To: Design
Subject: Kick-off, foldable GPS camera quadcopter

Our online shop wants a small camera aircraft for first-time pilots: a foldable GPS quadcopter that flies straight from the parcel. We plan 60,000 a year, at 45 dollars ex works. Broken rotors and crushed corners cause most returns in this class, so it must travel folded, with nothing to fit on arrival.

**Needs**
- Ready to fly below 250 g, the registration limit.
- Folded, with propellers and battery on, it fits our 170 × 120 × 55 mm packing tray. It unfolds by hand, and the arms stay open in flight without a catch to work.
- Hovers for 0.23 h on a charge, drawing 38 W at 7.4 V. Rotors turn at 8,900 rpm in hover, the sound that our listening panel accepted.
- Full thrust is at least twice the hover thrust, for gusts.
- A 10 N sideways knock at a rotor may fold an arm, but not break it.
- The camera tilts in flight from level to straight down, and the picture is free of rotor shake.
- Holds its place by satellite outdoors, and near the floor where there is no signal.
- Works from 0 to 40 °C in dry weather.
- The battery comes out without tools and charges from our stock USB Micro-B lead.
- A customer can change a broken propeller with one small screwdriver.
- Our 20 mm wide carrying strap threads onto the top and takes a 10 N pull. It comes off before flight.
- Works with our 2.4 GHz handset and our 5 GHz Wi-Fi phone app.

**How we make things**
We are a toy maker with our own injection presses. Our tool room builds open-and-shut moulds only, without side slides. Assembly is by hand, with electric screwdrivers and soldering irons.

The designer's answer:

Heights are in millimetres above the ground; the nose points to −y.

**1. Rotor speed sets the propeller**

I budget 230 g, so each rotor lifts 0.230 × 9.81 / 4 = 0.56 N in hover. At a fixed speed, thrust goes with the fourth power of diameter. A 76 mm propeller would give only a sixth of what a 119 mm one gives at 8,900 rpm. I take 4.7 × 3.0 inch blades, 119 mm over the tips.

If the rotor is 55% efficient, hover takes about 4.7 W at the shaft, or 4.7 / 932 rad/s = 5 mN m. A bought 1306 brushless outrunner gives 9 mN m lasting and 14 at peak, so it drives the rotor directly. At its 14,000 rpm limit, thrust is 0.56 × (14,000 / 8,900)² = 1.4 N, 2.5 times hover, for 12.4 mN m. Brushed motors cost less, but their brushes wear out.

**2. Arms fold into a row, not a stack**

Arms folded one above the other could be longer. But a pod with motor and propeller is 30 mm high, and two make 60 mm, over the tray's 55. So all four arms lie at one level and swing 101° into a 42 mm waist. The two pods of a side, each 21 mm across, end with their centres 22 mm apart. With arms 42.4 mm long, that puts the hinges at (±25.5, ±53).

Rigid propellers could not lie along the body with hubs 22 mm apart. The blades therefore fold on rivets, and centrifugal force holds them straight in flight.

**3. The hinge holds itself open**

Each rotor's drag pushes its arm toward folding, with up to 14 N mm. A sprung face cam resists. Its spring gives 7.5 N/mm × 1.8 mm = 13.5 N, and a flank rises 1.2 mm in 24° (0.42 rad), so it holds 13.5 × 1.2 / 0.42 = 39 N mm before friction. The cam would settle 8° beyond each stop, so it keeps the arm pressed home.

An outward knock of 10 N at the rotor puts 10 × 42.4 / 7 = 61 N on the open stop and 51 N on the pin. The stop is a 2 mm end wall of the shoulder, tied to a screw well. The pin is 3 mm steel. Its 3.4 mm long seat in the lower shell would see about 100 MPa if it stood alone, too much for ABS, so a boss of the top shell steadies the tip.

**4. Arms that are also wire ducts**

Without side slides, a closed tube can't be moulded. Each arm is a PC-ABS channel, open below, with 1.25 mm walls and a screwed cover. Three motor wires and two lamp wires run inside, past the hinge and into the hull. They are soldered to the main board. Plugs for all twenty wires would be easier to service, but the 45 dollar aim rules them out.

**5. Hull and battery**

Two ABS shells, 1.2 mm thick, meet at height 30 and close with six screws from below. The hood's crown is at about 41.9 and the undersides of the blade tips at 44.1, which lets the discs overlap the hood.

Two 1.3 Ah lithium cells store 7.4 × 1.3 = 9.6 Wh. They lie stacked in a welded flame-retardant case that slides in from the tail. Its end stands 9 mm out of the hull, so finger and thumb can pinch the latch and draw it. The charging socket is in its front face. The tray's forks straddle a bulkhead and lead plugging forces into it.

**6. A calm picture**

Rotors in hover shake at 8,900 / 60 = 148 Hz. Camera, servo, video and GPS modules share one bracket, 23 g in all, on four hollow silicone dampers of 0.8 N/mm. It resonates at √(3,200 / 0.023) / 2π = 59 Hz, and about a fifth of the shake passes.

A stabilised gimbal would also level roll, but the price aim allows one tilt axis. The servo can't sit beside the camera: 7.7 mm of half camera, 2 mm of cheek with its play and 15.2 mm of servo exceed the nose's 18.4 mm half width. It lies behind, and a 1:1 gear pair brings its motion forward. The gears' 0.16 mm play would let the camera nod 1.5°, so a small torsion spring holds them on one flank. It needs under 3 N mm of the servo's 10.

**7. Boards, heat and wires**

One main board carries flight control, handset radio and four motor controllers, on its own dampers. A bought video module serves the phone app and reads a belly camera that holds position near the floor. Its 1.5 W goes through a soft pad into an aluminium spreader. The two battery leads make half a twist, so that their fields cancel near the compass.

**8. Strap**

A polycarbonate arch stands 7.8 mm clear of a saddle in the hood, with two slots for the strap. If the 6 mm bridge between them took all the bending of a 10 N pull, it would see 65 N mm / 1.96 mm³ = 33 MPa.

**Making**
- ABS mouldings: shells, nose surround, button, tray, pod caps, camera case, bracket and clamp. Draft is mostly 0.5 to 1°, and 2.5° where mould halves shut off beside openings. The tool room has yet to check that every moulding releases without slides.
- PC-ABS mouldings: four arms and covers; a V0 grade for the battery case and lid.
- Polycarbonate mouldings: strap arch and lamp lenses.
- Glass-filled nylon mouldings: hubs and blades. Blades are gated at the root, so that fibres run along the span.
- Acetal cams and servo gear; nylon camera gear.
- Cold-headed steel hinge pins and blade rivets; coiled springs; stamped spreader; etched boards.
- Bought, among others: motors, servo, cells, radio and camera modules, dampers, screws and retaining clips.

**Assembly**
1. Build each arm with motor, lamp, wires and cover.
2. Press the hinge pins into the lower shell from below; fit belly camera and antennas.
3. Hang the camera unit on its dampers; add the nose surround.
4. Screw in the tray with the battery connector, then the main board.
5. Drop greased cam, spring and arm on each pin and push in the clip. Each arm now holds with the top still open.
6. Solder the arm wires and battery leads from above, fit the GPS module and plug in both modules.
7. Close the top shell, with arch and button on it.
8. Screw on the propellers, stick on the feet and slide in the battery.

For service, six screws open the hull.

**Check against the brief**

| Target | Verdict |
|---|---|
| Below 250 g | To be tested: 230 g is an estimate |
| Folded 170 × 120 × 55 | Met: 152 × 104 × 47, blades laid back, nothing left to fit |
| Unfolds by hand | Met: at most 7.5 × 2.6 × 1.2 / 0.42 = 56 N mm, or 1.3 N at the rotor, before friction |
| Arms stay open | To be tested: 39 N mm against 14 |
| 0.23 h hover at 38 W, 7.4 V | To be tested: takes 8.7 of 9.6 Wh |
| 8,900 rpm in hover | To be tested |
| Twice hover thrust | To be tested: 2.5 calculated, in bursts; 1.8 lasting |
| 10 N knock | To be tested |
| Tilt to straight down | Met: 90° |
| Picture free of shake | To be tested |
| Position hold | To be tested |
| 0 to 40 °C | To be tested |
| Battery without tools, Micro-B | Hand latch and socket drawn; removal and charging to be tested |
| Propeller change | Met: two screws; spares must include new ones, as their thread lock works once |
| Strap, 10 N | Slots fit 20 mm; pull to be tested |
| Handset and phone app | To be tested |
| 45 dollars | Not costed: parts and labour to be priced at 60,000 a year before release |

Price aim served by: hand-folded arms, one tilt axis and soldered wires.

Two weak spots could drop the craft on someone. The flight controller's settings are to guard against both. They aren't in the model yet, and each setting still has its test to pass:
- Hover time leaves a tenth of the battery. With 0.88 Wh left, the flight controller must start to land the craft by itself: (9.62 − 8.74) Wh / 38 W gives 83 s, to be tested at 0 °C too.
- Full throttle held in hot, still air may overheat the motors and their controllers. The flight controller must cut it back to the motors' lasting 9 mN m, which leaves 9 / 5 = 1.8 times hover thrust; how soon, and whether motors and controllers then stay cool enough, has to be tested at 40 °C. Lasting thrust misses the brief's twice: either the shop agrees that bursts are enough for gusts, or the motors must give 2 × 5 = 10 mN m lasting.

Weak spots still open:
- A blade that droops at rest loses about 0.15 × 53 / 6.8 = 1.2 mm of its 2.2 mm over the hood. Starting on the 1 mm left has to be tested.
- Nothing latches folded blades; the packing tray must hold them. I have to ask whether yours does.
- Changing an arm needs a soldering iron. Is that acceptable for repairs? I have to ask the shop.
- Only pulling the battery isolates the supply, so the manual must call for that before a propeller is changed.

design.py (build123d, millimetres) builds the pieces and their assembly, and ends with product, the parts list, where each made piece names the folder of its shop programs. Its other words: bodies: what moves as one, the first standing still; joins: how the copies of a body hold; joints: a tree, each at 0 in the pose drawn; after: joints that move first; holds_by: the pair that keeps a setting, or hand, or load; flexible: thin and springy; stops: copies that meet at the end of a range; couples: gears, screws, belts and cables; followers: pushed along until they touch; springs: their two ends; cables: drawn only; order: each copy with the way it comes from, and how far; show: about six seconds of the product at work; set: formed after fitting; comes_out: pulls right out; limbs: a latch, tab or flap that bends as part of its piece; yearly: how many are made in a year; spec: the ratings, loads, sizes and flows of such a product; drives: what moves each axis; tools: tool points with their payload; balances: it walks, flies, swims or balances. Part 1 of 3:

FILE: design.py
"""Foldable GPS camera quadcopter. The nose points to -y, the craft's left side to +x."""
import functools
import math

from build123d import *


# Axes
HINGE_X, HINGE_Y = 25.5, 53
ROTOR_X, ROTOR_Y = 65.5, 67
ARM_L = math.hypot(ROTOR_X - HINGE_X, ROTOR_Y - HINGE_Y)
ARM_SWEEP = math.degrees(math.atan2(ROTOR_Y - HINGE_Y, ROTOR_X - HINGE_X))
PROP_ANGLE = 39
TILT_Y, TILT_Z, TILT = -62.5, 14.5, 90

# Fuselage
WALL, DRAFT = 1.2, 1
SHUT_OFF = 2.5  # draft at the sides of openings
WAIST, NOSE, TAIL = 21, -71, 70
BELLY, SEAM = 6, 30
FLOOR = BELLY + WALL
HULL = [(WAIST, NOSE, 5), (WAIST, TAIL, 5), (-WAIST, TAIL, 5), (-WAIST, NOSE, 5)]
BELLY_EDGE, REVEAL = 2, 0.3  # the reveal is the groove along the seam
SHOULDER_X, SHOULDER_NEAR, SHOULDER_FAR = 32.4, 33, 59.3
SHOULDER = [(15, 15.4), (SHOULDER_X, SHOULDER_NEAR, WALL), (SHOULDER_X, SHOULDER_FAR, WALL), (17.5, 69.4), (15, 69.4)]
SHOULDER_TOP, SHOULDER_RISE, SHOULDER_HIP = 33.4, 14, 30  # height at the edge, slope inward, slope at the far end
SHELF, LUG_EDGE, LUG_SLOPE = 14, 11.4, 15
POCKET_X, POCKET_START, WINDOW_START = 19.5, 25, 46
STOP_WALL, FACET_WAY = 2, 56  # the wall that an open arm bears on, and the way it faces
CORNER_SCREW, WAIST_SCREW, WELL_D, WELL_TOP = (22, 62.1), (17.8, 19.5), 3.5, 25.3  # six screws close the shells from below
WEB_CORE = (19.5, 65.4)
ROOM = [(18.4, NOSE + WALL, 2.6), (18.4, -24.5, 2), (WAIST - WALL, -21.5, 2), (WAIST - WALL, 21, 2), (18.4, 24.5, 2), (18.4, TAIL - WALL, 2.6)]
LUG_CORE = [(19.7, 26, 1), (23.5, 26, 1), (30.8, 33.7, 1), (30.8, 58.4, 1), (19.7, 65.9, 1)]
HOOD_Z = 40.3
HOOD = [(9.5, -65.3, 6), (14.8, -60.5, 8), (18.6, -43, 30), (18.6, 26, 40), (16.6, 56.5, 8), (11, 64, 6)]  # left half at HOOD_Z
HOOD_RUN = [1.25, 0.85, 0.62, 0.72, 1.2, 1.35]  # run of each facet for 1 mm of height; the last holds for nose and tail
CROWN = [(-76, 39.7), (8, 41.9), (76, 40.9)]  # the ridge, y and z
CROWN_DROP = 1.2  # 25 mm beside the ridge
SADDLE_Z, SADDLE_FRONT, SADDLE_REAR, SADDLE_EDGE = 38, -22.7, 20, 1
BUTTON_Y, BUTTON_L, BUTTON_W = 38, 16, 4.6
VENT_Y, VENT_PITCH, VENT_ROW, VENT_D = 57.5, 2.6, 1.8, 1

# Clip and nose surround
CLIP_TOP, CLIP_T, CLIP_W, CLIP_NECK = 47.2, 1.4, 22.4, 13
CLIP_PLATE, CLIP_KNEE, CLIP_FOOT, CLIP_END = 15.6, 21.3, 26.3, 40.4
CLIP_SLOT_X, CLIP_SLOT_L, CLIP_SLOT_W = 4.5, 23.5, 3
CLIP_POST_Y, CLIP_PILOT = 18, 1.5  # polycarbonate takes a wider pilot
GUARD_FRONT, GUARD_BACK, GUARD_TOP, GUARD_R = -73.2, -49, 26.8, 9
GUARD_IN, GUARD_OUT, OPENING_TOP = 8.1, 10.9, 24.3
OPENING_BACK = -54.5
NOSE_SCREW, NOSE_SEAT, FRONT_FOOT, GATE_TOP = (3, -51.7), 4.8, (8, -52), 26.1
GUARD_BLEND, BLEND_W, BLEND_LAND = 0.8, 0.6, 0.3  # the blend into the hull ends in a land

# Arms: x runs from the hinge to the rotor, +y is the side that faces the waist
ARM_BOTTOM, ARM_TOP, ARM_WALL = 17.6, 29.4, 1.25
KNUCKLE_R = 6.5
REAR_ARM = [(0, -3.6), (ARM_L, -3.6), (ARM_L, 3.6), (8, 3.6, 6), (2.4, 5.8, 2), (0, 5.9)]
REAR_FLARED = [*REAR_ARM[:2], (ARM_L, 7.4), (ARM_L - 6.2, 7.4), (ARM_L - 12.5, 3.6, 8), *REAR_ARM[3:]]
FRONT_ARM = [(0, -2.8), (ARM_L, -2.8), (ARM_L, 5.8), (14, 6.8, 40), (0, 6.2)]
GROOVE_Y, GROOVE_FROM, GROOVE_TO = 1.8, 16, 31
POD_D, POD_BOTTOM, POD_RIM, POD_BORE, POD_DRAFT, POD_BLEND = 21, 18.9, 32.1, 18.6, 0.7, 1.2
RAMP_FROM, RAMP_TO, CAP_H = 24.8, ARM_L - POD_D / 2, 2.6
MOTOR_Z = 26
POD_R_AT_SEAM = POD_D / 2 - (SEAM - POD_BOTTOM) * math.tan(math.radians(POD_DRAFT))
FOLD = round(ARM_SWEEP + math.degrees(math.acos((WAIST + POD_R_AT_SEAM + 0.03 - HINGE_X) / ARM_L)), 1)

# Propellers, 4.7 x 3.0 inch: heights from the top of the bell
BELL_D, MOTOR_H = 17.8, 13.8
PIVOT, HUB_W, HUB_SCREW = 6.4, 7.2, 5.8
FLANGE_T, BLADE_Z, ROOT_T, END_PLAY, PLATE_T = 1, 2.1, 2.1, 0.15, 1.6
ROOT_W, ROOT_END, SPINE_L = 6.8, 3.2, 14
BLADE_FOLD = 93
# Blade stations: distance from the pivot, leading edge (y, z), trailing edge (y, z), thickness; z from the root's underside
# The tips stand 3 high, so that a blade which hangs in its end play clears the hood by more than 1
BLADE = [(4.5, 3.3, 1.1, -3.3, 0.9, 1.2), (7.5, 4.4, 1.5, -4.2, 0.2, 1.4), (10.2, 5.4, 2, -6, -1.5, 1.5), (13, 5.5, 2.2, -7.5, -2.9, 1.5),
         (16, 5.4, 2.4, -7.3, -2.6, 1.4), (26, 4.8, 3, -6.3, -1, 1.2), (39, 4, 3.4, -5, 1, 1.1), (52.9, 3.2, 3.8, -3.6, 2.4, 1)]
CAMBER, BLADE_NOSE, RUN_OUT, TRAILING_EDGE = 0.05, 2.5, 2.5, 0.3

# Thread-forming screws in plastic, 1.7 mm and a fine one of 1.4 mm
BOSS_D, PILOT_D, CLEAR_D = 3.6, 1.35, 1.9
FINE_PILOT, FINE_CLEAR = 1.1, 1.6
RIB = 1
COVE, ROOT_R = 0.6, 0.4  # radii in the mouldings' inside corners: between walls, and at the roots of ribs and bosses

# Arm hinges
PIN_D, PIN_BORE, PIN_HEAD, PIN_HEAD_H, PIN_SEAT, PIN_TOP = 3, 3.1, 4.8, 1, 10.6, 32.8
PIN_NECK, PIN_NECK_L, PIN_PRESS = 3.2, 3.2, 0.05  # the knurled neck is pressed into the shelf
E_CLIP_GROOVE, E_CLIP_D, E_CLIP_T = 2.3, 6, 0.6  # DIN 6799
LOBE_IN, LOBE_OUT, LOBE_H, FLANK = 3.2, 5.3, 1.2, 24  # a flank rises LOBE_H in FLANK degrees, a slope of 34 degrees at its middle
OVER_CENTRE = 8  # the cam would sink home this far past the stops, so it presses the arm on them; the hinge's play takes 2.5 of it
LOBE_TOP = FOLD / 2 + OVER_CENTRE - FLANK
CAM_T, CAM_HUB, CAM_HUB_H, KEY_W, KEY_R = 2, 5.4, 4.4, 1.5, 3.7  # on the lobes' tops the disc stays clear of the arm
CAM_Z = SHELF + LOBE_H * OVER_CENTRE / FLANK
TUBE_D, SPRING_TOP = 7.6, ARM_TOP - 2
SPRING_D, SPRING_WIRE, SPRING_COILS, SPRING_FREE = 5, 0.7, 4, 8.4  # the cam's keys are in their keyways before the arm meets the spring
SPRING_Z = CAM_Z + CAM_T + CAM_HUB_H
SPRING_L = SPRING_TOP - SPRING_Z

# Inside the arms
COVER_T, COVER_FROM, COVER_TO, COVER_SCREWS, COVER_SCREW_IN = 1.2, 7, ARM_L - 10.7, (12, 23), 3
LANE, WIRE_HEIGHTS = 2.2, (20.3, 21, 21.8, 22.75, 23.7)  # the wires run one above the other, this far beside the cover's screws
CROSS_RIB = 7.4  # behind the face that meets the open stop
SLEEVE_W, SLEEVE_FROM, SLEEVE_L, TAPE_T = 1.2, 14.5, 6, 0.13
POD_FLOOR = MOTOR_Z - WALL
MOTOR_SCREWS = [(4.5 * math.cos(a), 4.5 * math.sin(a)) for a in (0, 2 * math.pi / 3, -2 * math.pi / 3)]  # M1.6 on a 9 mm circle
CAP_SCREW, LAMP_Z, LAMP_T, LAMP_W, LAMP_R = 6.6, POD_BOTTOM + 1.2, 0.8, 10, 9
CAP_SEAT = 0.1
LAMP_PADS = [(-3.4, 2.6), (-3.4, -2.6)]  # plus and minus
LENS_D = 6
SHAFT_D = 2
BLADE_PIN_D, BLADE_PIN_HEAD, BLADE_PIN_HEAD_H, BLADE_PIN_SEAT = 2, 3.2, 0.6, 0.7
RIVET_TAIL, RIVET_HEAD = 1.5, 2.4

# Camera and its drive
LENS_RING, LENS_REACH, DRUM_R, DRUM_W, CASE_WALL = 14, 9.5, 7.3, 15.4, 1.1
TRUNNION_D, TRUNNION_FLAT, JOURNAL_D, SEAT_PLAY = 4, 1.4, 3, 0.1
SENSOR_W = 8.2  # the square body of the camera module
MODULE, TEETH, GEAR_X, GEAR_W, BACKLASH = 0.5, 24, 10, 2, 0.16
SERVO_Y = TILT_Y + MODULE * TEETH
SERVO_L, SERVO_W, SERVO_H, SERVO_NECK, SERVO_COLLAR = 16.2, 8.2, 15.2, 6, 4.6
CHEEK_IN, CHEEK_OUT, CHEEK_FRONT, CHEEK_BACK = 7.9, 9.7, -66.5, -38
FAR_CHEEK_IN, FAR_CHEEK_OUT = 10.1, 11.7  # the right-hand cheek stands off, to make room for the bias spring
BIAS_WIRE, BIAS_D, BIAS_PITCH, BIAS_COILS, BIAS_WOUND = 0.3, 5, 0.32, 5, 75  # wound up by 75 degrees when level: 1.3 to 2.9 N mm over the tilt
BIAS_START, BIAS_LEG, PEG_R, PEG_D, PEG_L = 130, 6, 5.6, 1.4, 1.5
BRACKET_Z, BRACKET_T = 23, 1
LOOP_Y, LOOP_LOW, LOOP_HIGH = -47, 19.2, 25.7  # the flat cable's rolling loop, with the camera level
CLAMP_TOP = TILT_Z - SERVO_W / 2
CLAMP_SCREWS = [(-12.3, -56.5), (4.5, -35.4)]
CAMERA_DAMPERS = [(14.8, -64.5), (14, -39.5)]
DAMPER_D, DAMPER_NECK, DAMPER_BORE, DAMPER_H = 6, 4.4, 3.2, 4
DAMPER_FLANGE = (DAMPER_H - BRACKET_T) / 2
DAMPER_WALL = 0.3  # of the camera's hollow dampers
VIDEO_Z, VIDEO_SCREWS, VIDEO_SOCKET_Y = 26.3, [(7, -45), (-7, -53)], -56
CAN, CAN_H, PAD_T, PAD_SQUEEZE = (-5, 5, -58, -43), 2.6, 1, 0.3
PAD_Z = VIDEO_Z + CAN_H - PAD_SQUEEZE  # the soft pad is drawn free, into the can that it presses on
SPREADER_Z, SPREADER_T, SPREADER_R, SPREADER_SCREW = PAD_Z + PAD_T, 0.6, 0.7, (12.4, -54.2)  # a screw on each side of the pad
SPREADER_W, SPREADER_FRONT, SPREADER_BACK = 21, -68, -42
WING_X, WING_FRONT, WING_BACK, WING_BOTTOM = 15.7, -60.4, -51.4, 16

# Battery, tray and boards
PACK_W, PACK_FRONT, PACK_Z, PACK_H, PACK_WALL, PACK_PLAY = 29.8, -19, 7.8, 19, 1.1, 0.2
PACK_BACK, GRIP_PITCH, GRIP_EAR = TAIL + 9, 2.2, 2.5  # the pack stands out of the tail, to be pinched and drawn
GRIP_RIBS = [PACK_BACK - PACK_WALL - k * GRIP_PITCH for k in (3, 2, 1)]
PACK_RIM, PACK_CORNER, LID_LEAD_IN, DIRECTOR_H = PACK_Z + PACK_H - PACK_WALL, 2.2, 0.4, 0.3
BULKHEAD_X, BULKHEAD_Y, BULKHEAD_TOP = 11, PACK_FRONT - 0.05, 24
CELL_W, CELL_L, CELL_T, CELL_FRONT, CELL_PLAY = 27, 62, 7.8, -10.4, 0.55
SOCKET_W, SOCKET_Z, SOCKET_L = 11, 17, 5.4
CONTACTS, CONTACT_T, CONTACT_H, CONTACT_L = (-3.75, -1.25, 1.25, 3.75), 0.6, 3, 3.5
LATCH_W, LATCH_T, BARB_W, LATCH_ROOT, LATCH_BARB, LATCH_BITE = 18, 1.4, 8, 53.4, 66.2, 0.8
LATCH_TIP, LATCH_PAD_W, LATCH_PAD_Z = GRIP_RIBS[-1] + PACK_WALL, 14, 4.2
LATCH_SWING, LATCH_BEND, LATCH_STOP = 7.5, LATCH_ROOT + 0.5, 76
CATCH_L, CATCH_PLAY = 4, 0.5  # the belly's window, and its room behind the barb, which leans aft while the leaf is bent
TRAY_Z, TRAY_T, TRAY_FRONT, TRAY_BACK = 27.1, 1.1, -26, 67
TRAY_SCREWS = [(17.3, -13), (17.3, 63.8)]
FORK_FRONT, FORK_BACK, FORK_Z, FORK_T, FORK_PLAY, FORK_LEAD_IN = -24, -15.6, 19.5, 1.4, 0.1, 0.5  # the tray's forks straddle the bulkhead
PLUG_Y, PLUG_SCREW, PLUG_EAR_Z, PLUG_LEAD = -22.5, 8.2, 22, 2.3
PLUG_FRONT, PLUG_GAP, LEAD_D, LEAD_Z, LEAD_LOOP = -24.8, 0.5, 1.6, 20, 6
BOARD_W, BOARD_FRONT, BOARD_BACK, BOARD_T = 31, -26, 67, 1
BOARD_Z = TRAY_Z + TRAY_T + DAMPER_FLANGE
BOARD_DAMPERS = [(11.5, -15), (11.5, 36)]
PAD_X = 14.1
PHASE_PADS = {-1: (-6.4, -4, -1.6), 1: (57.2, 59.6, 62)}  # y of the solder lands, front and rear
LAMP_WIRE_PADS = {-1: (1.4, 3.4), 1: (52.2, 54.2)}
SOCKET_X, SOCKET_PITCH = 9.9, 1  # JST SH
GPS_PINS, VIDEO_PINS = 6, 5  # they differ, so that the 3.3 V GPS lead does not go into the 5 V socket
AERIAL = (12.4, 15)  # U.FL socket
SWITCH_H = 2.1
BUTTON_TAIL_Z, BUTTON_SCREW, BUTTON_TOP = 35.6, 53, 41.5
GPS_Y, GPS_Z, GPS_SCREW = -48, 33.8, 12.6
FLOW_Y, FLOW_Z, FLOW_SCREW = -27, 10.6, 6.5
FOOT_D, FOOT_H, REAR_FOOT = 5, 1.5, (7.5, 48)
GUARD_WIDEST = GUARD_R + FOOT_H
CORNERS = {"front left": (1, -1), "front right": (-1, -1), "rear right": (-1, 1), "rear left": (1, 1)}


def tan(degrees):
    return math.tan(math.radians(degrees))


def polar(r, degrees):
    return r * math.cos(math.radians(degrees)), r * math.sin(math.radians(degrees))


def both(half):
    """A whole outline from its +x half."""
    return [*half, *[(-c[0], *c[1:]) for c in half[::-1]]]


def outline(corners, inset=0.0):
    """A face through anticlockwise corners (x, y, radius), its sides moved in by inset (one for all, or one each)."""
    n, points = len(corners), [Vector(c[0], c[1]) for c in corners]
    moves = inset if isinstance(inset, list) else [inset] * n
    ways = [(points[(i + 1) % n] - points[i]).normalized() for i in range(n)]
    rounds = []
    for i, corner in enumerate(corners):
        a, b = ways[i - 1], ways[i]
        sine = a.cross(b).Z
        tip = points[i] + (b * moves[i - 1] - a * moves[i]) / sine
        if len(corner) < 3:
            rounds.append([tip])
            continue
        r = max(corner[2] - math.copysign(1, sine) * inset, 0.3) if moves is not inset else corner[2]
        half = math.acos(a.dot(b)) / 2
        rounds.append([tip - a * r * math.tan(half), tip + (b - a).normalized() * r * (1 / math.cos(half) - 1), tip + b * r * math.tan(half)])
    edges = []
    for here, there in zip(rounds, rounds[1:] + rounds[:1]):
        if len(here) == 3:
            edges.append(Edge.make_three_point_arc(*here))
        edges.append(Edge.make_line(here[-1], there[0]))
    return Face(Wire(edges))


def box(x0, x1, y0, y1, r=None):
    return [(x, y, r) if r else (x, y) for x, y in ((x0, y0), (x1, y0), (x1, y1), (x0, y1))]


def prism(shape, root, tip, draft=DRAFT, inset=0.0):
    """An outline or sketch at height root, drawn to height tip, toward which it narrows by the draft."""
    face = outline(shape, inset) if isinstance(shape, list) else shape.faces()[0]
    if face.normal_at().Z * (tip - root) < 0:
        face = -face
    face, way = Pos(0, 0, root) * face, Vector(0, 0, tip - root)
    return Solid.extrude_taper(face, way, draft) if draft else Solid.extrude(face, way)


def wedge(corners, root, tip, drafts):
    """Like prism, for sharp corners and a draft for each side."""
    rings = []
    for z in (root, tip):
        face = outline(corners, [abs(z - root) * tan(d) for d in drafts])
        rings.append([e @ 0 + Vector(0, 0, z) for e in face.outer_wire().order_edges()])
    low, high = rings
    walls = [[low[i - 1], low[i], high[i], high[i - 1]] for i in range(len(low))]
    return Solid(Shell([Face(Wire.make_polygon(points)) for points in (low, high, *walls)])).fix()


def post(at, root, tip, d, draft=DRAFT):
    """A round boss or core pin along z, d across at its tip."""
    plane, h = Plane((*at, root), z_dir=(0, 0, tip - root)), abs(tip - root)
    return Solid.make_cone(d / 2 + h * tan(draft), d / 2, h, plane) if draft else Solid.make_cylinder(d / 2, h, plane)


def across(profile, x0, x1):
    """A profile of corners (y, z, radius), drawn along x."""
    return Solid.extrude(Plane.YZ.offset(x0) * outline(profile), (x1 - x0, 0, 0))


def turned(profile, at=(0, 0)):
    """A profile of corners (r, z, radius), turned about z."""
    return Pos(*at) * Solid.revolve(Plane.XZ * outline(profile), 360, Axis.Z)


def lengthwise(x, z, w, h, y0, y1, draft=0):
    """A rectangle about (x, z), drawn along y from y0 to y1."""
    return Pos(x, 0, z) * Rot(-90, 0, 0) * prism(box(-w / 2, w / 2, -h / 2, h / 2), y0, y1, draft)


def rod(y, z, x0, x1, d):
    return Solid.make_cylinder(d / 2, x1 - x0, Plane((x0, y, z), z_dir=(1, 0, 0)))


def block(x0, x1, y0, y1, z0, z1, r=None):
    return prism(box(x0, x1, y0, y1, r), z0, z1, 0)


def rib(x0, x1, y0, y1, root, tip, draft=0.5, r=None):
    """A rib with these sizes at its tip; r rounds its ends."""
    grow = abs(tip - root) * tan(draft)
    solid = wedge(box(x0 - grow, x1 + grow, y0 - grow, y1 + grow), root, tip, [draft] * 4)
    return solid.fillet(r, solid.edges().filter_by(upright)) if r else solid


def pilot(at, mouth, depth, d=PILOT_D):
    """The cored hole for a thread-forming screw; depth counts upward."""
    return post(at, mouth, mouth + depth, d - abs(depth) * tan(0.5), 0.5)


def funnel(at, mouth, depth, d):
    """The 45 degree lead-in of a bore; depth counts upward."""
    return post(at, mouth, mouth + depth, d, 45)


def upright(edge):
    return abs((edge % 0.5).Z) > 0.9


def coved(core, z, r=COVE):
    """A core whose edges at this height are rounded, for the inside corners that it forms."""
    return core.fillet(r, core.edges().filter_by_position(Axis.Z, z - 0.01, z + 0.01))


def inside_corners(part):
    """The edges at which two faces meet in a sharp hollow angle."""
    beside, found = {}, ShapeList()
    for face in part.faces():
        for edge in face.edges():
            beside.setdefault(edge, []).append(face)
    for edge, faces in beside.items():
        if len(faces) == 2:
            a, b = (face.normal_at(edge @ 0.5) for face in faces)
            if a.get_angle(b) > 15 and a.cross(b).dot(edge % 0.5) < 0:
                found.append(edge)
    return found


def around(edges, at, reach):
    """Those of the edges that lie within reach of a place, or of its mirror images, in plan."""
    return [e for e in edges if math.dist((abs(e.center().X), abs(e.center().Y)), at) < reach]


def pair(solid):
    return [solid, solid.mirror(Plane.YZ)]


def four(solid):
    return [*pair(solid), *pair(solid.mirror(Plane.XZ))]


def sides(*points):
    return [(s * x, y) for x, y in points for s in (1, -1)]


def arm_place(sx, sy):
    """The arm's frame at the corner with these signs of x and y."""
    return Pos(sx * HINGE_X, sy * HINGE_Y) * Rot(0, 0, 90 - sx * (90 - sy * ARM_SWEEP))


def arm_point(s, t):
    """A point of the rear left arm, in the craft's frame."""
    return tuple((arm_place(1, 1) * Pos(s, -t)).position)[:2]


# Outer shapes; with a wall they give the room inside


@functools.cache
def canopy(wall=0.0):
    runs = [*HOOD_RUN, *HOOD_RUN[-2::-1], HOOD_RUN[-1]]
    levels = [Pos(0, 0, z) * outline(both(HOOD), [run * (z - HOOD_Z) + wall * math.hypot(1, run) for run in runs]) for z in (SEAM - 3, HOOD_Z + 2)]
    arcs = [Edge.make_three_point_arc((-25, y, z - wall - CROWN_DROP), (0, y, z - wall), (25, y, z - wall - CROWN_DROP)) for y, z in CROWN]
    sky = Solid.extrude(Face.make_surface_from_array_of_points([[arc @ u for u in (0, 0.25, 0.5, 0.75, 1)] for arc in arcs], tol=1e-4, min_deg=2), (0, 0, 9))
    with BuildPart() as hood:
        loft(levels, ruled=True)
        add(sky, mode=Mode.SUBTRACT)
        fillet(hood.faces().sort_by(Axis.Z)[-1].edges(), 2.2 - wall)
        add(prism(HULL, SEAM - bool(wall), HOOD_Z + 4, inset=wall), mode=Mode.INTERSECT)
        band = [f for f in hood.faces() if f.bounding_box().min.Z < SEAM + 0.01]
        fillet([e for f in band for e in f.edges() if e.bounding_box().min.Z > SEAM + 1], max(1.5 - wall, COVE))
        dip = [(SADDLE_FRONT - wall, SADDLE_Z - wall, 0.8 + wall), (SADDLE_REAR + wall, SADDLE_Z - wall, 0.8 + wall), (SADDLE_REAR + wall + 1.2, 45),
            (SADDLE_FRONT - wall - 1.2, 45)]
        add(across(dip, -25, 25), mode=Mode.SUBTRACT)
        fillet(hood.edges(Select.LAST).filter_by(GeomType.LINE, reverse=True).filter_by(lambda e: SADDLE_FRONT - wall - 1.3 < e.center().Y < SADDLE_REAR + wall + 1.3
            and e.bounding_box().min.Z > SADDLE_Z - wall - 0.01), max(SADDLE_EDGE - wall, COVE))
    return hood.part


@functools.cache
def shoulder(wall=0.0):
    """The rear left shoulder of the top shell: a roof that rises inward and is hipped at its far end."""
    sharp = [c[:2] for c in SHOULDER]
    deep = WALL + COVE if wall == WALL else WALL  # it is drawn this far under the skin and grown from there, which rounds its edges
    with BuildPart() as roof:
        add(wedge([(v.X, v.Y) for v in (e @ 0 for e in outline(sharp, deep).outer_wire().order_edges())], SEAM, SEAM + 8, [DRAFT] * 5))
        for a, b, slope, drop in ((*sharp[1:3], SHOULDER_RISE, 0), (*sharp[2:4], SHOULDER_HIP, 0.3)):
            out = Vector(b[1] - a[1], a[0] - b[0]).normalized() * tan(slope)
            split(bisect_by=Plane((*a, SHOULDER_TOP - drop - deep * math.hypot(1, tan(slope))), z_dir=(out.X, out.Y, 1)), keep=Keep.BOTTOM)
        offset(amount=deep - wall)
        split(bisect_by=Plane.XY.offset(SEAM), keep=Keep.TOP)
    return roof.part


@functools.cache
def top_skin(wall=0.0):
    with BuildPart() as skin:
        add(canopy(wall))
        add(four(shoulder(wall)))
    return skin.part


@functools.cache
def hull(grow=0.0):
    with BuildPart() as body:
        add(prism(HULL, SEAM, BELLY - grow, inset=-grow))
        fillet(body.edges().group_by(Axis.Z)[0], BELLY_EDGE + grow)
    return body.part


def hull_room(grow=0.0):
    with BuildPart() as room:
        add(prism(both(ROOM), SEAM, FLOOR - grow, inset=-grow))
        fillet(room.edges().group_by(Axis.Z)[0], BELLY_EDGE - WALL + grow)
    return room.part


def tied_post(at, root, top, d, way=0):
    """A post that runs on, at its full width, into the wall that lies this way from it."""
    with BuildSketch() as plan:
        with Locations(Pos(*at) * Rot(0, 0, way) * Pos(d / 2, 0)):
            SlotCenterToCenter(d, d + 2 * (top - root) * tan(0.5))
    return prism(plan.sketch, root, top, 0.5)


def foot_cores():
    return [coved(post(at, FLOOR + 0.1, FOOT_H + WALL, FOOT_D - 0.8, 5), FOOT_H + WALL) for at in sides(REAR_FOOT)]


def post_cores():
    return [post(at, BELLY, BRACKET_Z - 4.5, 1.7, 0.5) for at in sides(*CAMERA_DAMPERS)]


def web_cores():
    """They core out the web between each rear screw well and the tray's post."""
    return pair(post(WEB_CORE, SEAM, SHELF, 1.6, 0.5))


def shell_screws():
    x, y = CORNER_SCREW
    return sides((x, y), (x, -y), WAIST_SCREW)


def screw_wells():
    return [post(at, BELLY - 1, WELL_TOP, WELL_D, 0.5) for at in shell_screws()]


def boss_sockets():
    return four(post(CORNER_SCREW, SEAM, WELL_TOP + WALL, BOSS_D + 0.2, 0.5))


def pocket(plan):
    """Where the rear left arm, or one of this plan, swings between the shoulders. The wall that ends it is the open stop."""
    back = plan[0][1] - 0.03 - (SEAM - ARM_BOTTOM) * tan(SHUT_OFF)
    (ax, ay, _), (bx, by) = SHOULDER[2:4]
    fall = (by - ay) / (bx - ax)
    facet = lambda x, wall: (x, ay - wall * math.hypot(1, fall) + (x - ax) * fall)
    px, py = arm_point(0, back)
    meet = (facet(px, STOP_WALL)[1] - py) / (tan(ARM_SWEEP) - fall) + px
    far = [facet(meet, STOP_WALL), facet(CORNER_SCREW[0], STOP_WALL), facet(CORNER_SCREW[0], WALL), facet(17, WALL)]
    corners = [(22, 20.3), (38, 20.3), arm_point(14, back), *far, (17, WINDOW_START), (POCKET_X, WINDOW_START), (POCKET_X, POCKET_START)]
    return coved(wedge(corners, SEAM, SHELF, [3, 3, SHUT_OFF, DRAFT, DRAFT, DRAFT, DRAFT, DRAFT, 0.6, SHUT_OFF]), SHELF)


@functools.cache
def pockets():
    return [*pair(pocket(REAR_ARM)), *pair(pocket(FRONT_ARM).mirror(Plane.XZ))]


def battery_gate():
    half = PACK_W / 2 + PACK_PLAY + (SEAM - FLOOR) * tan(SHUT_OFF)
    return wedge(box(-half, half, TAIL - 4, TAIL + 3), SEAM, FLOOR, [DRAFT, SHUT_OFF, 3, SHUT_OFF])


def camera_gate():
    """The opening in nose and belly through which the camera looks."""
    with BuildPart() as gate:
        add(across([(NOSE - 4, 0), (OPENING_BACK + 0.3, 0), (OPENING_BACK, FLOOR + 0.5), (NOSE + 3.4, FLOOR + 0.5), (NOSE + 1.8, GATE_TOP), (NOSE - 2, GATE_TOP)], -12,
            12))
        add(wedge(box(-9.4, 9.4, -80, -50), 0, GATE_TOP + 1, [0, SHUT_OFF, 0, SHUT_OFF]), mode=Mode.INTERSECT)
    return gate.part


def lobe(inner, outer, span, height):
    """A detent lobe about +x, or the valley for one, span degrees wide at its foot. Its flanks are helical, so they bear all over."""
    def level(z):
        half, lean = span / 2 - z * FLANK / LOBE_H, z * tan(DRAFT)
        far, near = (Edge.make_three_point_arc(*[(*polar(r, a * half), z) for a in ways]) for r, ways in ((outer - lean, (-1, 0, 1)), (inner + lean, (1, 0, -1))))
        return Wire([far, Edge.make_line(far @ 1, near @ 0), near, Edge.make_line(near @ 1, far @ 0)])

    return Solid.make_loft([level(height * k / 4) for k in range(5)])


# Fuselage


@functools.cache
def make_top_shell():
    hinge, over_arm, over_clip = (HINGE_X, HINGE_Y), ARM_TOP + 0.1, ARM_TOP + E_CLIP_T + 0.3
    with BuildPart() as inside:
        add(four(post(hinge, 42, over_arm, 5.6, 0.5)))  # bosses that steady the hinge pins; their ribs back up the arms
        add(four(rib(HINGE_X - 5, HINGE_X + 6.2, HINGE_Y - RIB / 2, HINGE_Y + RIB / 2, 37, over_arm)))
        add(four(rib(HINGE_X - RIB / 2, HINGE_X + RIB / 2, HINGE_Y - 6, HINGE_Y + 5, 37, over_arm)))
        add([post(at, 42, WELL_TOP + WALL, BOSS_D, 0.5) for at in shell_screws()])
        x, y = WAIST_SCREW
        add(pair(rib(x, WAIST - 0.5, y - 1.2, y + 1.2, 42, SEAM)))
        add(four(Pos(*CORNER_SCREW) * Rot(0, 0, FACET_WAY) * rib(0, 3, -1.2, 1.2, 42, SEAM)))
        add(post((0, BUTTON_SCREW), 42, BUTTON_TAIL_Z + RIB, BOSS_D))
        add(pair(rib(WAIST - 2.6, WAIST - WALL - 0.15, 8, 8 + RIB, 39, SEAM - 1.2)))  # ribs that locate the shell in the lower one
        add(pair(rib(WAIST - 2, WAIST - 0.5, 8, 8 + RIB, 39, SEAM)))
        add(pair(rib(6, 6 + RIB, NOSE + WALL + 0.15, NOSE + 2.6, 39, SEAM - 1.2)))
        add(pair(rib(6, 6 + RIB, NOSE + 0.5, NOSE + 2, 39, SEAM)))
        add(top_skin(WALL / 2).fuse(block(-40, 40, -80, 80, WELL_TOP, SEAM)), mode=Mode.INTERSECT)
    with BuildPart() as shell:
        add(top_skin())
        add(top_skin(WALL), mode=Mode.SUBTRACT)
        add(inside.part)
        corners = inside_corners(shell.part)
        fillet([*around(corners.filter_by_position(Axis.Z, SEAM + 0.2, SHOULDER_TOP + 2), hinge, 6), *around(corners, (0, BUTTON_SCREW), 2.5)], ROOT_R)
        add(four(post(hinge, ARM_TOP, over_clip, E_CLIP_D + 0.8)), mode=Mode.SUBTRACT)
        add([*four(post(hinge, over_clip, PIN_TOP + 0.6, PIN_D + 0.2, 0)), *four(funnel(hinge, over_clip, 0.4, PIN_D + 0.2))], mode=Mode.SUBTRACT)
        add([*four(pilot(CORNER_SCREW, WELL_TOP + WALL, 7.2)), *pair(pilot(WAIST_SCREW, WELL_TOP + WALL, 10.2))], mode=Mode.SUBTRACT)  # cored up to the roof
        add(pilot((0, BUTTON_SCREW), BUTTON_TAIL_Z + RIB, 3.6, FINE_PILOT), mode=Mode.SUBTRACT)
        with BuildSketch(Plane.XY.offset(SADDLE_Z - 2)):
            with Locations((0, CLIP_POST_Y), (0, -CLIP_POST_Y)):
                Circle(CLEAR_D / 2)
        extrude(amount=3, mode=Mode.SUBTRACT)
        with BuildSketch(Plane.XY.offset(39)):
            with Locations((0, CLIP_FOOT - 0.85), (0, 0.85 - CLIP_FOOT)):
                Rectangle(CLIP_NECK + 0.4, 2.1)
            with Locations((0, CLIP_FOOT)):  # room for the clip's gate mark
                Rectangle(4.4, 1.2)
            with Locations((0, BUTTON_Y)):
                SlotOverall(BUTTON_L + 0.5, BUTTON_W + 0.5, 90)
            for row, count in enumerate((5, 4, 3)):
                with Locations((0, VENT_Y + row * VENT_ROW)), GridLocations(VENT_PITCH, 0, count, 1):
                    Circle(VENT_D / 2)
        extrude(amount=4, mode=Mode.SUBTRACT)
        with BuildSketch(Plane.XY.offset(BUTTON_TOP - 0.3)):  # finger dish round the button
            with Locations((0, BUTTON_Y + 0.8)):
                SlotOverall(BUTTON_L + 3, BUTTON_W + 1.4, 90)
        extrude(amount=1.2, taper=-45, mode=Mode.SUBTRACT)
    return shell.part


@functools.cache
def make_lower_shell():
    hinge = (HINGE_X, HINGE_Y)
    slope = Plane((SHOULDER_X, 0, LUG_EDGE), z_dir=(-tan(LUG_SLOPE), 0, 1))
    behind_facet = prism(SHOULDER, SEAM, BELLY, inset=WALL / 2)
    lips = [prism(HULL, SEAM - 1, SEAM + 1, 0, REVEAL), *four(prism(SHOULDER, SEAM - 1, SEAM + 1, 0, REVEAL))]
    with BuildPart() as shell:
        add(hull())
        add(four(prism(SHOULDER, SEAM, BELLY).split(slope)))
        add([post(at, BELLY + 0.3, FOOT_H, FOOT_D + 1.4, 5) for at in sides(REAR_FOOT)])
        fillet(shell.edges(Select.NEW), ROOT_R)
        add([hull_room(), *pockets(), battery_gate(), camera_gate(), *foot_cores()], mode=Mode.SUBTRACT)
        add(four(coved(prism(LUG_CORE, BELLY - 1, SHELF - WALL), SHELF - WALL)), mode=Mode.SUBTRACT)
        add(block(-40, 40, -80, 80, SEAM - REVEAL, SEAM).cut(*lips), mode=Mode.SUBTRACT)
        # Seats of the hinge pins, detent lobes and wells of the shell screws
        add(four(post(hinge, SHELF - WALL, PIN_SEAT, 6.4)))
        add(four(rib(19.2, 31.2, HINGE_Y - RIB / 2, HINGE_Y + RIB / 2, SHELF - WALL, LUG_EDGE)))
        add(four(rib(HINGE_X - RIB / 2, HINGE_X + RIB / 2, HINGE_Y - 12, HINGE_Y + 9.3, SHELF - WALL, LUG_EDGE)))
        fillet(around(inside_corners(shell.part).filter_by_position(Axis.Z, LUG_EDGE + 0.1, SHELF - WALL + 0.1), hinge, 12.5), ROOT_R)
        for way in (0, 180):
            add(four(Pos(*hinge, SHELF) * Rot(0, 0, ARM_SWEEP - FOLD / 2 + way) * lobe(LOBE_IN, LOBE_OUT, LOBE_TOP + 2 * FLANK, LOBE_H)))
        add([*four(post(hinge, PIN_SEAT, SHELF, PIN_NECK - PIN_PRESS, 0)), *four(funnel(hinge, PIN_SEAT, 0.3, PIN_NECK - PIN_PRESS))], mode=Mode.SUBTRACT)
        add(four(tied_post(CORNER_SCREW, SHELF - 0.3, WELL_TOP + WALL, WELL_D + 1.9, FACET_WAY) & behind_facet))
        fillet([e for e in shell.edges(Select.NEW) if e.center().Z < WELL_TOP], ROOT_R)
        add(boss_sockets(), mode=Mode.SUBTRACT)
        # The bulkhead that stops the battery, its rails and guides, posts for tray, camera unit and flow camera
        face, seat = BULKHEAD_Y, BRACKET_Z - DAMPER_FLANGE
        gusset = [(face - 8, FLOOR - 0.3), (face - 0.5, FLOOR - 0.3), (face - 0.5, BULKHEAD_TOP - 1), (face - 2, BULKHEAD_TOP - 1)]
        bulkhead = [rib(BULKHEAD_X, WAIST - 1.3, face - WALL, face, FLOOR - 0.3, BULKHEAD_TOP),
            across(gusset, 0, WAIST) & rib(BULKHEAD_X + 0.6, BULKHEAD_X + 0.6 + RIB, face - 9, face, FLOOR - 1, BULKHEAD_TOP)]
        rail = rib(12, 12 + RIB, PACK_FRONT + 2, TAIL - 4, FLOOR - 0.3, PACK_Z)
        guides = [rib(PACK_W / 2 + 0.1, PACK_W / 2 + 0.1 + RIB, y0, y1, FLOOR - 0.3, PACK_Z + 3) for y0, y1 in ((-6, WAIST_SCREW[1] - 4), (WAIST_SCREW[1] + 4, 56))]
        x, y = TRAY_SCREWS[0]
        tied = [s & hull_room(0.5) for s in (tied_post(WAIST_SCREW, BELLY, WELL_TOP + WALL, WELL_D + 1.8), rib(x, WAIST - 0.5, y - 1.4, y + 1.4, FLOOR - 0.3, TRAY_Z))]
        posts = [post((x, y), FLOOR - 0.3, TRAY_Z, BOSS_D, 0.5), *[post(at, FLOOR - 0.3, seat, 4.1, 0.5) for at in CAMERA_DAMPERS],
            post((FLOW_SCREW, FLOW_Y), FLOOR - 0.3, FLOW_Z, BOSS_D), post(NOSE_SCREW, FLOOR - 0.3, NOSE_SEAT + 4.1, BOSS_D)]
        add([solid for left in (*bulkhead, rail, *guides, *tied, *posts) for solid in pair(left)])
        fillet([e for e in shell.edges(Select.NEW) if e.center().Z < WELL_TOP], ROOT_R)
        x, y = TRAY_SCREWS[1]
        add(pair(post((x, y), FLOOR - 0.3, TRAY_Z, BOSS_D, 0.5)))
        add(pair(rib(x - 0.5, x + 1.3, y, TAIL - 1.3, FLOOR - 0.3, TRAY_Z - 0.3) & hull_room(0.5)))
        add(pair(Pos(x, y) * Rot(0, 0, -20) * rib(0, 3.2, -1.3, 4, SHELF - 0.3, WELL_TOP) & behind_facet))
        add(web_cores(), mode=Mode.SUBTRACT)
        add([pilot(at, TRAY_Z, -5.6) for at in sides(*TRAY_SCREWS)], mode=Mode.SUBTRACT)
        for at in sides(*CAMERA_DAMPERS):
            add(post(at, seat, seat + DAMPER_H, DAMPER_BORE, 0.5))
            add(pilot(at, seat + DAMPER_H, -5), mode=Mode.SUBTRACT)
        add([*post_cores(), *screw_wells(), *[post(at, WELL_TOP, WELL_TOP + WALL, CLEAR_D, 0) for at in shell_screws()]], mode=Mode.SUBTRACT)
        add([pilot(at, FLOW_Z, -3.7, FINE_PILOT) for at in sides((FLOW_SCREW, FLOW_Y))], mode=Mode.SUBTRACT)
        add([post(at, BELLY, NOSE_SEAT + 4.1, FINE_PILOT, 0) for at in sides(NOSE_SCREW)], mode=Mode.SUBTRACT)
        with BuildSketch(Plane.XY.offset(BELLY)):  # belly: flow camera, air inlets, battery catch
            with Locations((0, FLOW_Y)):
                Circle(2.9)
            with Locations((0, -41), (0, -4), (0, 22)), GridLocations(3.2, 0, 6, 1):
                SlotOverall(11, 1.4, 90)
            with Locations((0, LATCH_BARB + CATCH_PLAY - CATCH_L / 2)):
                Rectangle(BARB_W + 0.8, CATCH_L)
        extrude(amount=WALL + 0.2, mode=Mode.SUBTRACT)
    return shell.part


def guard_gap():
    """The room between the two guards."""
    half = GUARD_IN + OPENING_TOP * tan(SHUT_OFF)
    with BuildPart() as gap:
        add(across([(GUARD_FRONT - 2.5, 0), (OPENING_BACK + 0.3, 0), (OPENING_BACK, BELLY + 0.5), (NOSE + 4, BELLY + 3), (NOSE + 2, OPENING_TOP),
            (GUARD_FRONT - 1, OPENING_TOP)], -12, 12))
        add(prism(box(-half, half, -85, -45), 0, OPENING_TOP, SHUT_OFF), mode=Mode.INTERSECT)
        fillet(gap.edges().filter_by(Axis.Y).group_by(Axis.Z)[-1], 2.4)
    return gap.part


def guard(back, grow=0.0):
    lean, top, out = (GUARD_TOP - BELLY) * tan(DRAFT), GUARD_TOP + grow, GUARD_OUT + grow
    with BuildPart() as body:
        add(across([(GUARD_FRONT - 0.1, FOOT_H, GUARD_R), (back - 0.2, FOOT_H, 1), (back, GUARD_WIDEST), (back, top + 1),
            (GUARD_FRONT + lean, top + 1)], -14, 14))
        with BuildSketch(Plane.XZ.offset(40)):
            add(outline(both([(out - 0.15, 0), (out, GUARD_WIDEST), (out - lean, top, 1.6 + grow)])))
        extrude(amount=40, mode=Mode.INTERSECT)
    return body.part


@functools.cache
def make_nose_surround():
    with BuildPart() as nose:
        add([guard(GUARD_BACK + 2), hull(BLEND_LAND)])
        fillet(nose.edges(Select.NEW), GUARD_BLEND)
        add(guard(GUARD_BACK, BLEND_W), mode=Mode.INTERSECT)
        add(hull(), mode=Mode.SUBTRACT)
        add(block(-5.6, 5.6, NOSE - 0.5, NOSE + WALL, OPENING_TOP, GATE_TOP - 0.1))  # tab under the shell's edge
        add(guard_gap(), mode=Mode.SUBTRACT)
        for at in sides(NOSE_SCREW):
            add([post(at, FOOT_H, NOSE_SEAT, 3.1), post(at, NOSE_SEAT, BELLY, FINE_CLEAR, 0)], mode=Mode.SUBTRACT)
    return nose.part


def clip_profile():
    """The +y half of the clip's side view: its upper and its lower line."""
    knee, foot = CLIP_KNEE - CLIP_T * tan(23), CLIP_FOOT - CLIP_T
    upper = [(CLIP_FOOT, CLIP_END), (CLIP_FOOT, CLIP_TOP - (CLIP_FOOT - CLIP_KNEE) * tan(46)), (CLIP_KNEE, CLIP_TOP, 4)]
    lower = [(knee, CLIP_TOP - CLIP_T, 4 - CLIP_T), (foot, CLIP_TOP - CLIP_T - (foot - knee) * tan(46)), (foot, CLIP_END)]
    return upper, lower


@functools.cache
def make_clip():
    upper, lower = clip_profile()
    plan = [(CLIP_NECK / 2, -30), (CLIP_NECK / 2, -CLIP_PLATE - 1.8, 2), (CLIP_W / 2, -CLIP_PLATE, 2), (CLIP_W / 2, CLIP_PLATE - 1, 2),
        (CLIP_NECK / 2, CLIP_PLATE + 0.8, 2), (CLIP_NECK / 2, 30)]
    with BuildPart() as clip:
        add(across(both([*lower, *upper]), -CLIP_W, CLIP_W))
        add(prism(both(plan), CLIP_END - 1, CLIP_TOP + 1, 0), mode=Mode.INTERSECT)
        with BuildSketch(Plane.XY.offset(CLIP_TOP)):
            with Locations(*sides((CLIP_SLOT_X, -0.5))):
                SlotOverall(CLIP_SLOT_L, CLIP_SLOT_W, 90)
        extrude(amount=-CLIP_T, mode=Mode.SUBTRACT)
        for y in (CLIP_POST_Y, -CLIP_POST_Y):
            add(post((0, y), CLIP_TOP - CLIP_T + 0.3, SADDLE_Z, BOSS_D - 0.2))
            add(pilot((0, y), SADDLE_Z, 7, CLIP_PILOT), mode=Mode.SUBTRACT)
    return clip.part


def button_core(wall):
    with BuildSketch() as cap:
        with Locations((0, BUTTON_Y)):
            SlotOverall(BUTTON_L - 2 * wall, BUTTON_W - 2 * wall, 90)
    return prism(cap.sketch, BUTTON_TAIL_Z, BUTTON_TOP - wall, 0.5)


@functools.cache
def make_button():
    with BuildPart() as button:
        add(button_core(0))
        fillet(button.edges().group_by(Axis.Z)[-1], 0.5)
        with BuildSketch(Plane.XY.offset(BUTTON_TAIL_Z)):  # spring tail and stem
            with Locations((0, (BUTTON_Y + BUTTON_SCREW) / 2)):
                Rectangle(3.4, BUTTON_SCREW - BUTTON_Y)
            with Locations((0, BUTTON_SCREW)):
                Circle(2.3)
                Circle(FINE_CLEAR / 2, mode=Mode.SUBTRACT)
        extrude(amount=RIB)
        add(button_core(RIB), mode=Mode.SUBTRACT)
        add(rib(-1.6, 1.6, BUTTON_Y - 0.7, BUTTON_Y + 0.7, BUTTON_TOP - RIB, BOARD_Z + BOARD_T + SWITCH_H + 0.1))
    return button.part


@functools.cache
def make_tray():
    """Roof of the battery tunnel and carrier of the main board"""
    inner, top = PACK_W / 2 + PACK_PLAY, TRAY_Z + TRAY_T
    with BuildPart() as tray:
        with BuildSketch(Plane.XY.offset(TRAY_Z)):
            add(outline(box(-inner - 1.1, inner + 1.1, TRAY_FRONT, TRAY_BACK, 2)))
            x, y = TRAY_SCREWS[0]
            add(outline(box(-x, x, TRAY_FRONT, y + 2, 2)))  # wider over the forks
            with Locations(*sides(*TRAY_SCREWS)):
                Circle(2.1)
                Circle(CLEAR_D / 2, mode=Mode.SUBTRACT)
            with Locations(*sides((6.6, 0), (6.6, 21), (6.6, 52))):
                RectangleRounded(10, 17, 2, mode=Mode.SUBTRACT)
            with Locations(*sides(WAIST_SCREW)):
                Circle(BOSS_D / 2 + 0.6, mode=Mode.SUBTRACT)
        extrude(amount=TRAY_T)
        for y0, y1 in ((-9, WAIST_SCREW[1] - 3.5), (WAIST_SCREW[1] + 3.5, 44)):
            add(pair(rib(inner + 0.05, inner + 1, y0, y1, TRAY_Z, TRAY_Z - 3.5)))
        for at in sides(*BOARD_DAMPERS):
            add(post(at, top, top + DAMPER_H, DAMPER_BORE, 0.5))
            add(pilot(at, top + DAMPER_H, -4.4), mode=Mode.SUBTRACT)
        add(pair(post((PLUG_SCREW, PLUG_Y), TRAY_Z, PLUG_EAR_Z + 1.2, BOSS_D)))
        # Two forks, tied to the connector's posts, lead the battery's push and pull into the bulkhead at the height of the contacts
        slot, over = (-WAIST, WAIST, BULKHEAD_Y - WALL - FORK_PLAY, BULKHEAD_Y + FORK_PLAY), BULKHEAD_TOP + 0.3
        add(pair(rib(inner + 0.1, inner + 0.1 + FORK_T, FORK_FRONT, FORK_BACK, TRAY_Z, FORK_Z)))
        add(pair(rib(PLUG_SCREW, inner + 0.5, PLUG_Y - FORK_T / 2, PLUG_Y + FORK_T / 2, TRAY_Z, PLUG_EAR_Z + 1.2)))
        fillet([e for e in inside_corners(tray.part) if e.center().Y < FORK_BACK + 0.2 and e.center().Z < TRAY_Z + 0.1
            and (upright(e) or e.center().Z > TRAY_Z - 0.1)], ROOT_R)
        add([coved(rib(*slot, FORK_Z, over), over, ROOT_R), prism(box(*slot), FORK_Z, FORK_Z + FORK_LEAD_IN, 45, -FORK_LEAD_IN)], mode=Mode.SUBTRACT)
        add([pilot(at, PLUG_EAR_Z + 1.2, 3.8, FINE_PILOT) for at in sides((PLUG_SCREW, PLUG_Y))], mode=Mode.SUBTRACT)
    return tray.part


# Battery


PACK_PLAN = box(-PACK_W / 2, PACK_W / 2, PACK_FRONT, PACK_BACK, PACK_CORNER)


def pack_body(wall):
    return coved(prism(PACK_PLAN, PACK_RIM, PACK_Z + wall, 0.6, wall), PACK_Z + wall, COVE + PACK_WALL - wall)


def lead_in(z, size):
    """The chamfer on the pack's front edge at this height."""
    return across([(PACK_FRONT + size, z), (PACK_FRONT, z + size), (PACK_FRONT - size, z), (PACK_FRONT, z - size)], -PACK_W, PACK_W)


def socket_notch():
    """Its foot locates the socket."""
    half = SOCKET_W / 2 + 0.08 + (PACK_RIM - SOCKET_Z) * tan(SHUT_OFF)
    return wedge(box(-half, half, PACK_FRONT - 2, PACK_FRONT + 2), PACK_RIM, SOCKET_Z, [3, SHUT_OFF, 0, SHUT_OFF])

@functools.cache
def make_battery_case():
    side, floor, board = PACK_W / 2, PACK_Z + PACK_WALL, PACK_FRONT + SOCKET_L
    front_rib, rear_rib, ear = CELL_FRONT - CELL_PLAY - RIB, CELL_FRONT + CELL_L + CELL_PLAY, PACK_BACK - 1.6
    grip = [c for y in GRIP_RIBS[:2] for c in ((side, y, 0.3), (side + 1, y, 0.4), (side + 1, y + 1.3, 0.4), (side, y + 1.3, 0.3))]
    with BuildPart() as case:
        add(pack_body(0))
        add(prism(both([*grip[1:], (side, ear, COVE), (side + GRIP_EAR, ear, 0.6), (side + GRIP_EAR, PACK_BACK, 0.6)]), PACK_RIM, PACK_Z, 0.6))  # ribs and ears for finger and thumb
        add([pack_body(PACK_WALL), socket_notch()], mode=Mode.SUBTRACT)
        ribs = [rib(8, side - 0.7, y, y + RIB, floor - 0.3, PACK_RIM - 2) for y in (front_rib, rear_rib)]  # they keep the cells from board and latch
        for x, y0, y1 in ((10.4, PACK_FRONT + 0.9, board + 0.2), (8, board + 0.6, front_rib + RIB / 2)):  # staggered ribs with a slot for the board
            ribs.append(rib(x, x + RIB, y0, y1, floor - 0.3, PACK_RIM - 2))
        add([solid for left in ribs for solid in pair(left & pack_body(PACK_WALL / 2))])
        fillet(case.edges(Select.NEW), ROOT_R)
        add(rib(-12.4, 12.4, board - 0.02, board + 0.82, PACK_RIM, floor), mode=Mode.SUBTRACT)
        add(block(-LATCH_W / 2 - 1.1, LATCH_W / 2 + 1.1, LATCH_ROOT, PACK_BACK - PACK_WALL - 0.2, PACK_Z, floor + COVE), mode=Mode.SUBTRACT)
        add(block(-LATCH_W / 2, LATCH_W / 2, rear_rib, LATCH_TIP, PACK_Z, PACK_Z + LATCH_T))  # the latch: a leaf with a barb, and a ribbed pad behind the hull
        barb = [(LATCH_BARB - 3.6, PACK_Z), (LATCH_BARB - 0.6, FLOOR - LATCH_BITE), (LATCH_BARB, FLOOR - LATCH_BITE), (LATCH_BARB, PACK_Z)]
        add(across(barb, -BARB_W / 2, BARB_W / 2))
        for k, y in enumerate(GRIP_RIBS):
            add(rib(-LATCH_PAD_W / 2, LATCH_PAD_W / 2, y, y + RIB, PACK_Z, LATCH_PAD_Z - 0.3 * k))
    return case.part


def energy_director():
    """The ridge under the lid that starts the weld. It is drawn as moulded, and melts into the case's rim."""
    with BuildPart() as ridge:
        add(prism(PACK_PLAN, PACK_RIM, PACK_RIM - DIRECTOR_H, 40, PACK_WALL / 2 - 0.3))
        add(prism(PACK_PLAN, PACK_RIM - DIRECTOR_H, PACK_RIM, 40, PACK_WALL / 2 + 0.05), mode=Mode.SUBTRACT)
        add(block(-SOCKET_W / 2 - 0.5, SOCKET_W / 2 + 0.5, PACK_FRONT, PACK_FRONT + 2, SOCKET_Z, PACK_RIM), mode=Mode.SUBTRACT)
    return ridge.part


@functools.cache
def make_battery_lid():
    top = PACK_RIM + PACK_WALL
    with BuildPart() as lid:
        add(prism(PACK_PLAN, PACK_RIM, top, 0))
        add(lead_in(top, LID_LEAD_IN), mode=Mode.SUBTRACT)
        add(energy_director())
        add(rib(-14.4, 14.4, TAIL - WALL, TAIL, top, SEAM - 0.2))  # closes the tail
        add([rib(-LATCH_PAD_W / 2 - 3, LATCH_PAD_W / 2 + 3, y + PACK_WALL, y + PACK_WALL + RIB, top, top + 0.8) for y in GRIP_RIBS])
        stop = PACK_Z + LATCH_T + (LATCH_STOP - LATCH_BEND) * tan(LATCH_SWING)  # a post that keeps a finger from breaking the latch
        add([rib(-3, 3, LATCH_STOP - PACK_WALL, LATCH_STOP, PACK_RIM, stop), rib(-PACK_WALL / 2, PACK_WALL / 2, LATCH_STOP - 4, LATCH_STOP, PACK_RIM, stop)])
        inner = PACK_W / 2 - PACK_WALL - 0.1
        for y0, y1 in ((CELL_FRONT + CELL_L + 2, PACK_BACK - PACK_CORNER), (PACK_FRONT + PACK_CORNER, CELL_FRONT - 0.4)):  # tongues that locate it for welding
            add(pair(block(inner - RIB, inner, y0, y1, PACK_RIM - 1.2, PACK_RIM)))
    return lid.part


def make_cell():
    with BuildPart() as cell:
        Box(CELL_W, CELL_L, CELL_T, align=(Align.CENTER, Align.MIN, Align.MIN))
        fillet(cell.edges().filter_by(Axis.Y), 1.2)
        add(block(-7.5, 7.5, -0.8, 0, CELL_T / 2 - 0.3, CELL_T / 2 + 0.3))  # sealed edge with the tabs
    return cell.part


CONTACT_Z = SOCKET_Z + 2.9


def make_pack_board():
    """Its funnels catch the plug's blades 0.9 off their line; the spring contacts in the slots are left out"""
    face = PACK_FRONT + SOCKET_L
    with BuildPart() as board:
        add(block(-11.5, 11.5, face, face + 0.8, PACK_Z + PACK_WALL, PACK_RIM - 0.1))
        add(block(-SOCKET_W / 2, SOCKET_W / 2, PACK_FRONT, face, SOCKET_Z, PACK_RIM))
        add(block(-8, 8, face - 1.1, face, PACK_Z + 3, PACK_Z + 8))
        for x in CONTACTS:
            add(lengthwise(x, CONTACT_Z, CONTACT_T + 0.2, CONTACT_H + 0.6, PACK_FRONT, PACK_FRONT + CONTACT_L + 0.8), mode=Mode.SUBTRACT)
            add(lengthwise(x, CONTACT_Z, CONTACT_T + 1.4, CONTACT_H + 1.8, PACK_FRONT, PACK_FRONT + 1.1, 30), mode=Mode.SUBTRACT)
        add(lengthwise(0, PACK_RIM - 1.45, 6.9, 1.85, PACK_FRONT, PACK_FRONT + 5), mode=Mode.SUBTRACT)  # USB Micro-B receptacle
    return board.part


def make_battery_plug():
    face, tip = PACK_FRONT - PLUG_GAP, PACK_FRONT + CONTACT_L
    with BuildPart() as plug:
        add(block(-SOCKET_W / 2, SOCKET_W / 2, PLUG_FRONT, face, SOCKET_Z, PLUG_EAR_Z + 2))
        with BuildSketch(Plane.XY.offset(PLUG_EAR_Z)):
            with Locations((0, PLUG_Y)):
                SlotCenterToCenter(2 * PLUG_SCREW, 4.4)
            with Locations(*sides((PLUG_SCREW, PLUG_Y))):
                Circle(FINE_CLEAR / 2, mode=Mode.SUBTRACT)
        extrude(amount=1.2)
        for x in CONTACTS:
            add([lengthwise(x, CONTACT_Z, CONTACT_T, CONTACT_H, face, tip - 0.8), lengthwise(x, CONTACT_Z, CONTACT_T, CONTACT_H, tip - 0.8, tip, 15)])
    return plug.part


# Arms and hinges


def cover_screws(plan):
    return [(x, plan[0][1] + COVER_SCREW_IN) for x in COVER_SCREWS]


def wire_lane(plan):
    return plan[0][1] + COVER_SCREW_IN + LANE


def knuckle_window():
    """Where the wires leave the knuckle, over the whole fold."""
    ceiling = ARM_TOP - WALL
    with BuildPart() as window:
        add(wedge([(-0.2, 0), (-0.2, 9), (-9, 9), (-9, -8), (-6, -6.4)], ARM_BOTTOM, ceiling, [2.5] * 5))
        add(post((0, 0), ARM_BOTTOM, ceiling, 2 * KNUCKLE_R, 3), mode=Mode.INTERSECT)
    return window.part


def arm_room(plan, grow=0.0):
    """What is cored out of an arm from below."""
    with BuildPart() as room:
        add(prism(plan, ARM_BOTTOM, ARM_TOP - WALL + grow, inset=ARM_WALL - grow))
        add(post((ARM_L, 0), POD_FLOOR + grow, POD_RIM, POD_D - 2 * grow, 0.5), mode=Mode.SUBTRACT)
        add(post((0, 0), ARM_BOTTOM, ARM_TOP - WALL + grow, 2 * (KNUCKLE_R - WALL + grow)))
        fillet([e for e in room.edges() if e.bounding_box().min.Z > POD_FLOOR - 0.1 and e.center().Z > MOTOR_Z], COVE)
        add(coved(post((ARM_L, 0), POD_BOTTOM, POD_FLOOR + grow, POD_BORE + 2 * grow, POD_DRAFT), POD_FLOOR + grow))
    return room.part


def under_arm(lift=0.0):
    """What lies below an arm, whose underside rises to the pod's cap."""
    line = [(ARM_L + 40, POD_BOTTOM), (RAMP_TO, POD_BOTTOM), (RAMP_FROM, ARM_BOTTOM), (-40, ARM_BOTTOM), (-40, SHELF), (ARM_L + 40, SHELF)]
    return Solid.extrude(Pos(0, -40, lift) * (Plane.XZ * outline(line)), (0, 80, 0))


def cap_pilots():
    return [pilot((ARM_L, y), LAMP_Z + LAMP_T, MOTOR_Z - LAMP_Z - LAMP_T) for y in (CAP_SCREW, -CAP_SCREW)]


def web_face(plan):
    return wire_lane(plan) - SLEEVE_W / 2 - 0.06


def arm_spine(plan):
    """Web and screw bosses in one: it stiffens the root against the stop, and carries the wire sleeve and the cover."""
    (x, y), web = cover_screws(plan)[-1], web_face(plan)
    spine = rib(KEY_R + 0.5, x + web - y, plan[0][1] + 0.6, web, ARM_TOP - WALL + 0.3, ARM_BOTTOM + COVER_T)
    return spine.fillet(web - y, [spine.edges().filter_by(upright).sort_by(Axis((0, 0, 0), (1, 1, 0)))[-1]])


def spine_cores(plan):
    """The pockets that leave a web, two bosses and a cross rib of the spine."""
    (first, second), wall, web, ceiling = COVER_SCREWS, plan[0][1] + ARM_WALL + 0.1, web_face(plan), ARM_TOP - WALL
    pockets = [(KEY_R + 1.6, CROSS_RIB, web - 1.8), (CROSS_RIB + RIB, first - 1.4, web - 1.8), (first + 1.4, second - 1.4, web - RIB)]
    return [coved(prism(box(x0, x1, wall, y, ROOT_R + 0.15), ARM_BOTTOM, ceiling, 0.5), ceiling, ROOT_R) for x0, x1, y in pockets]
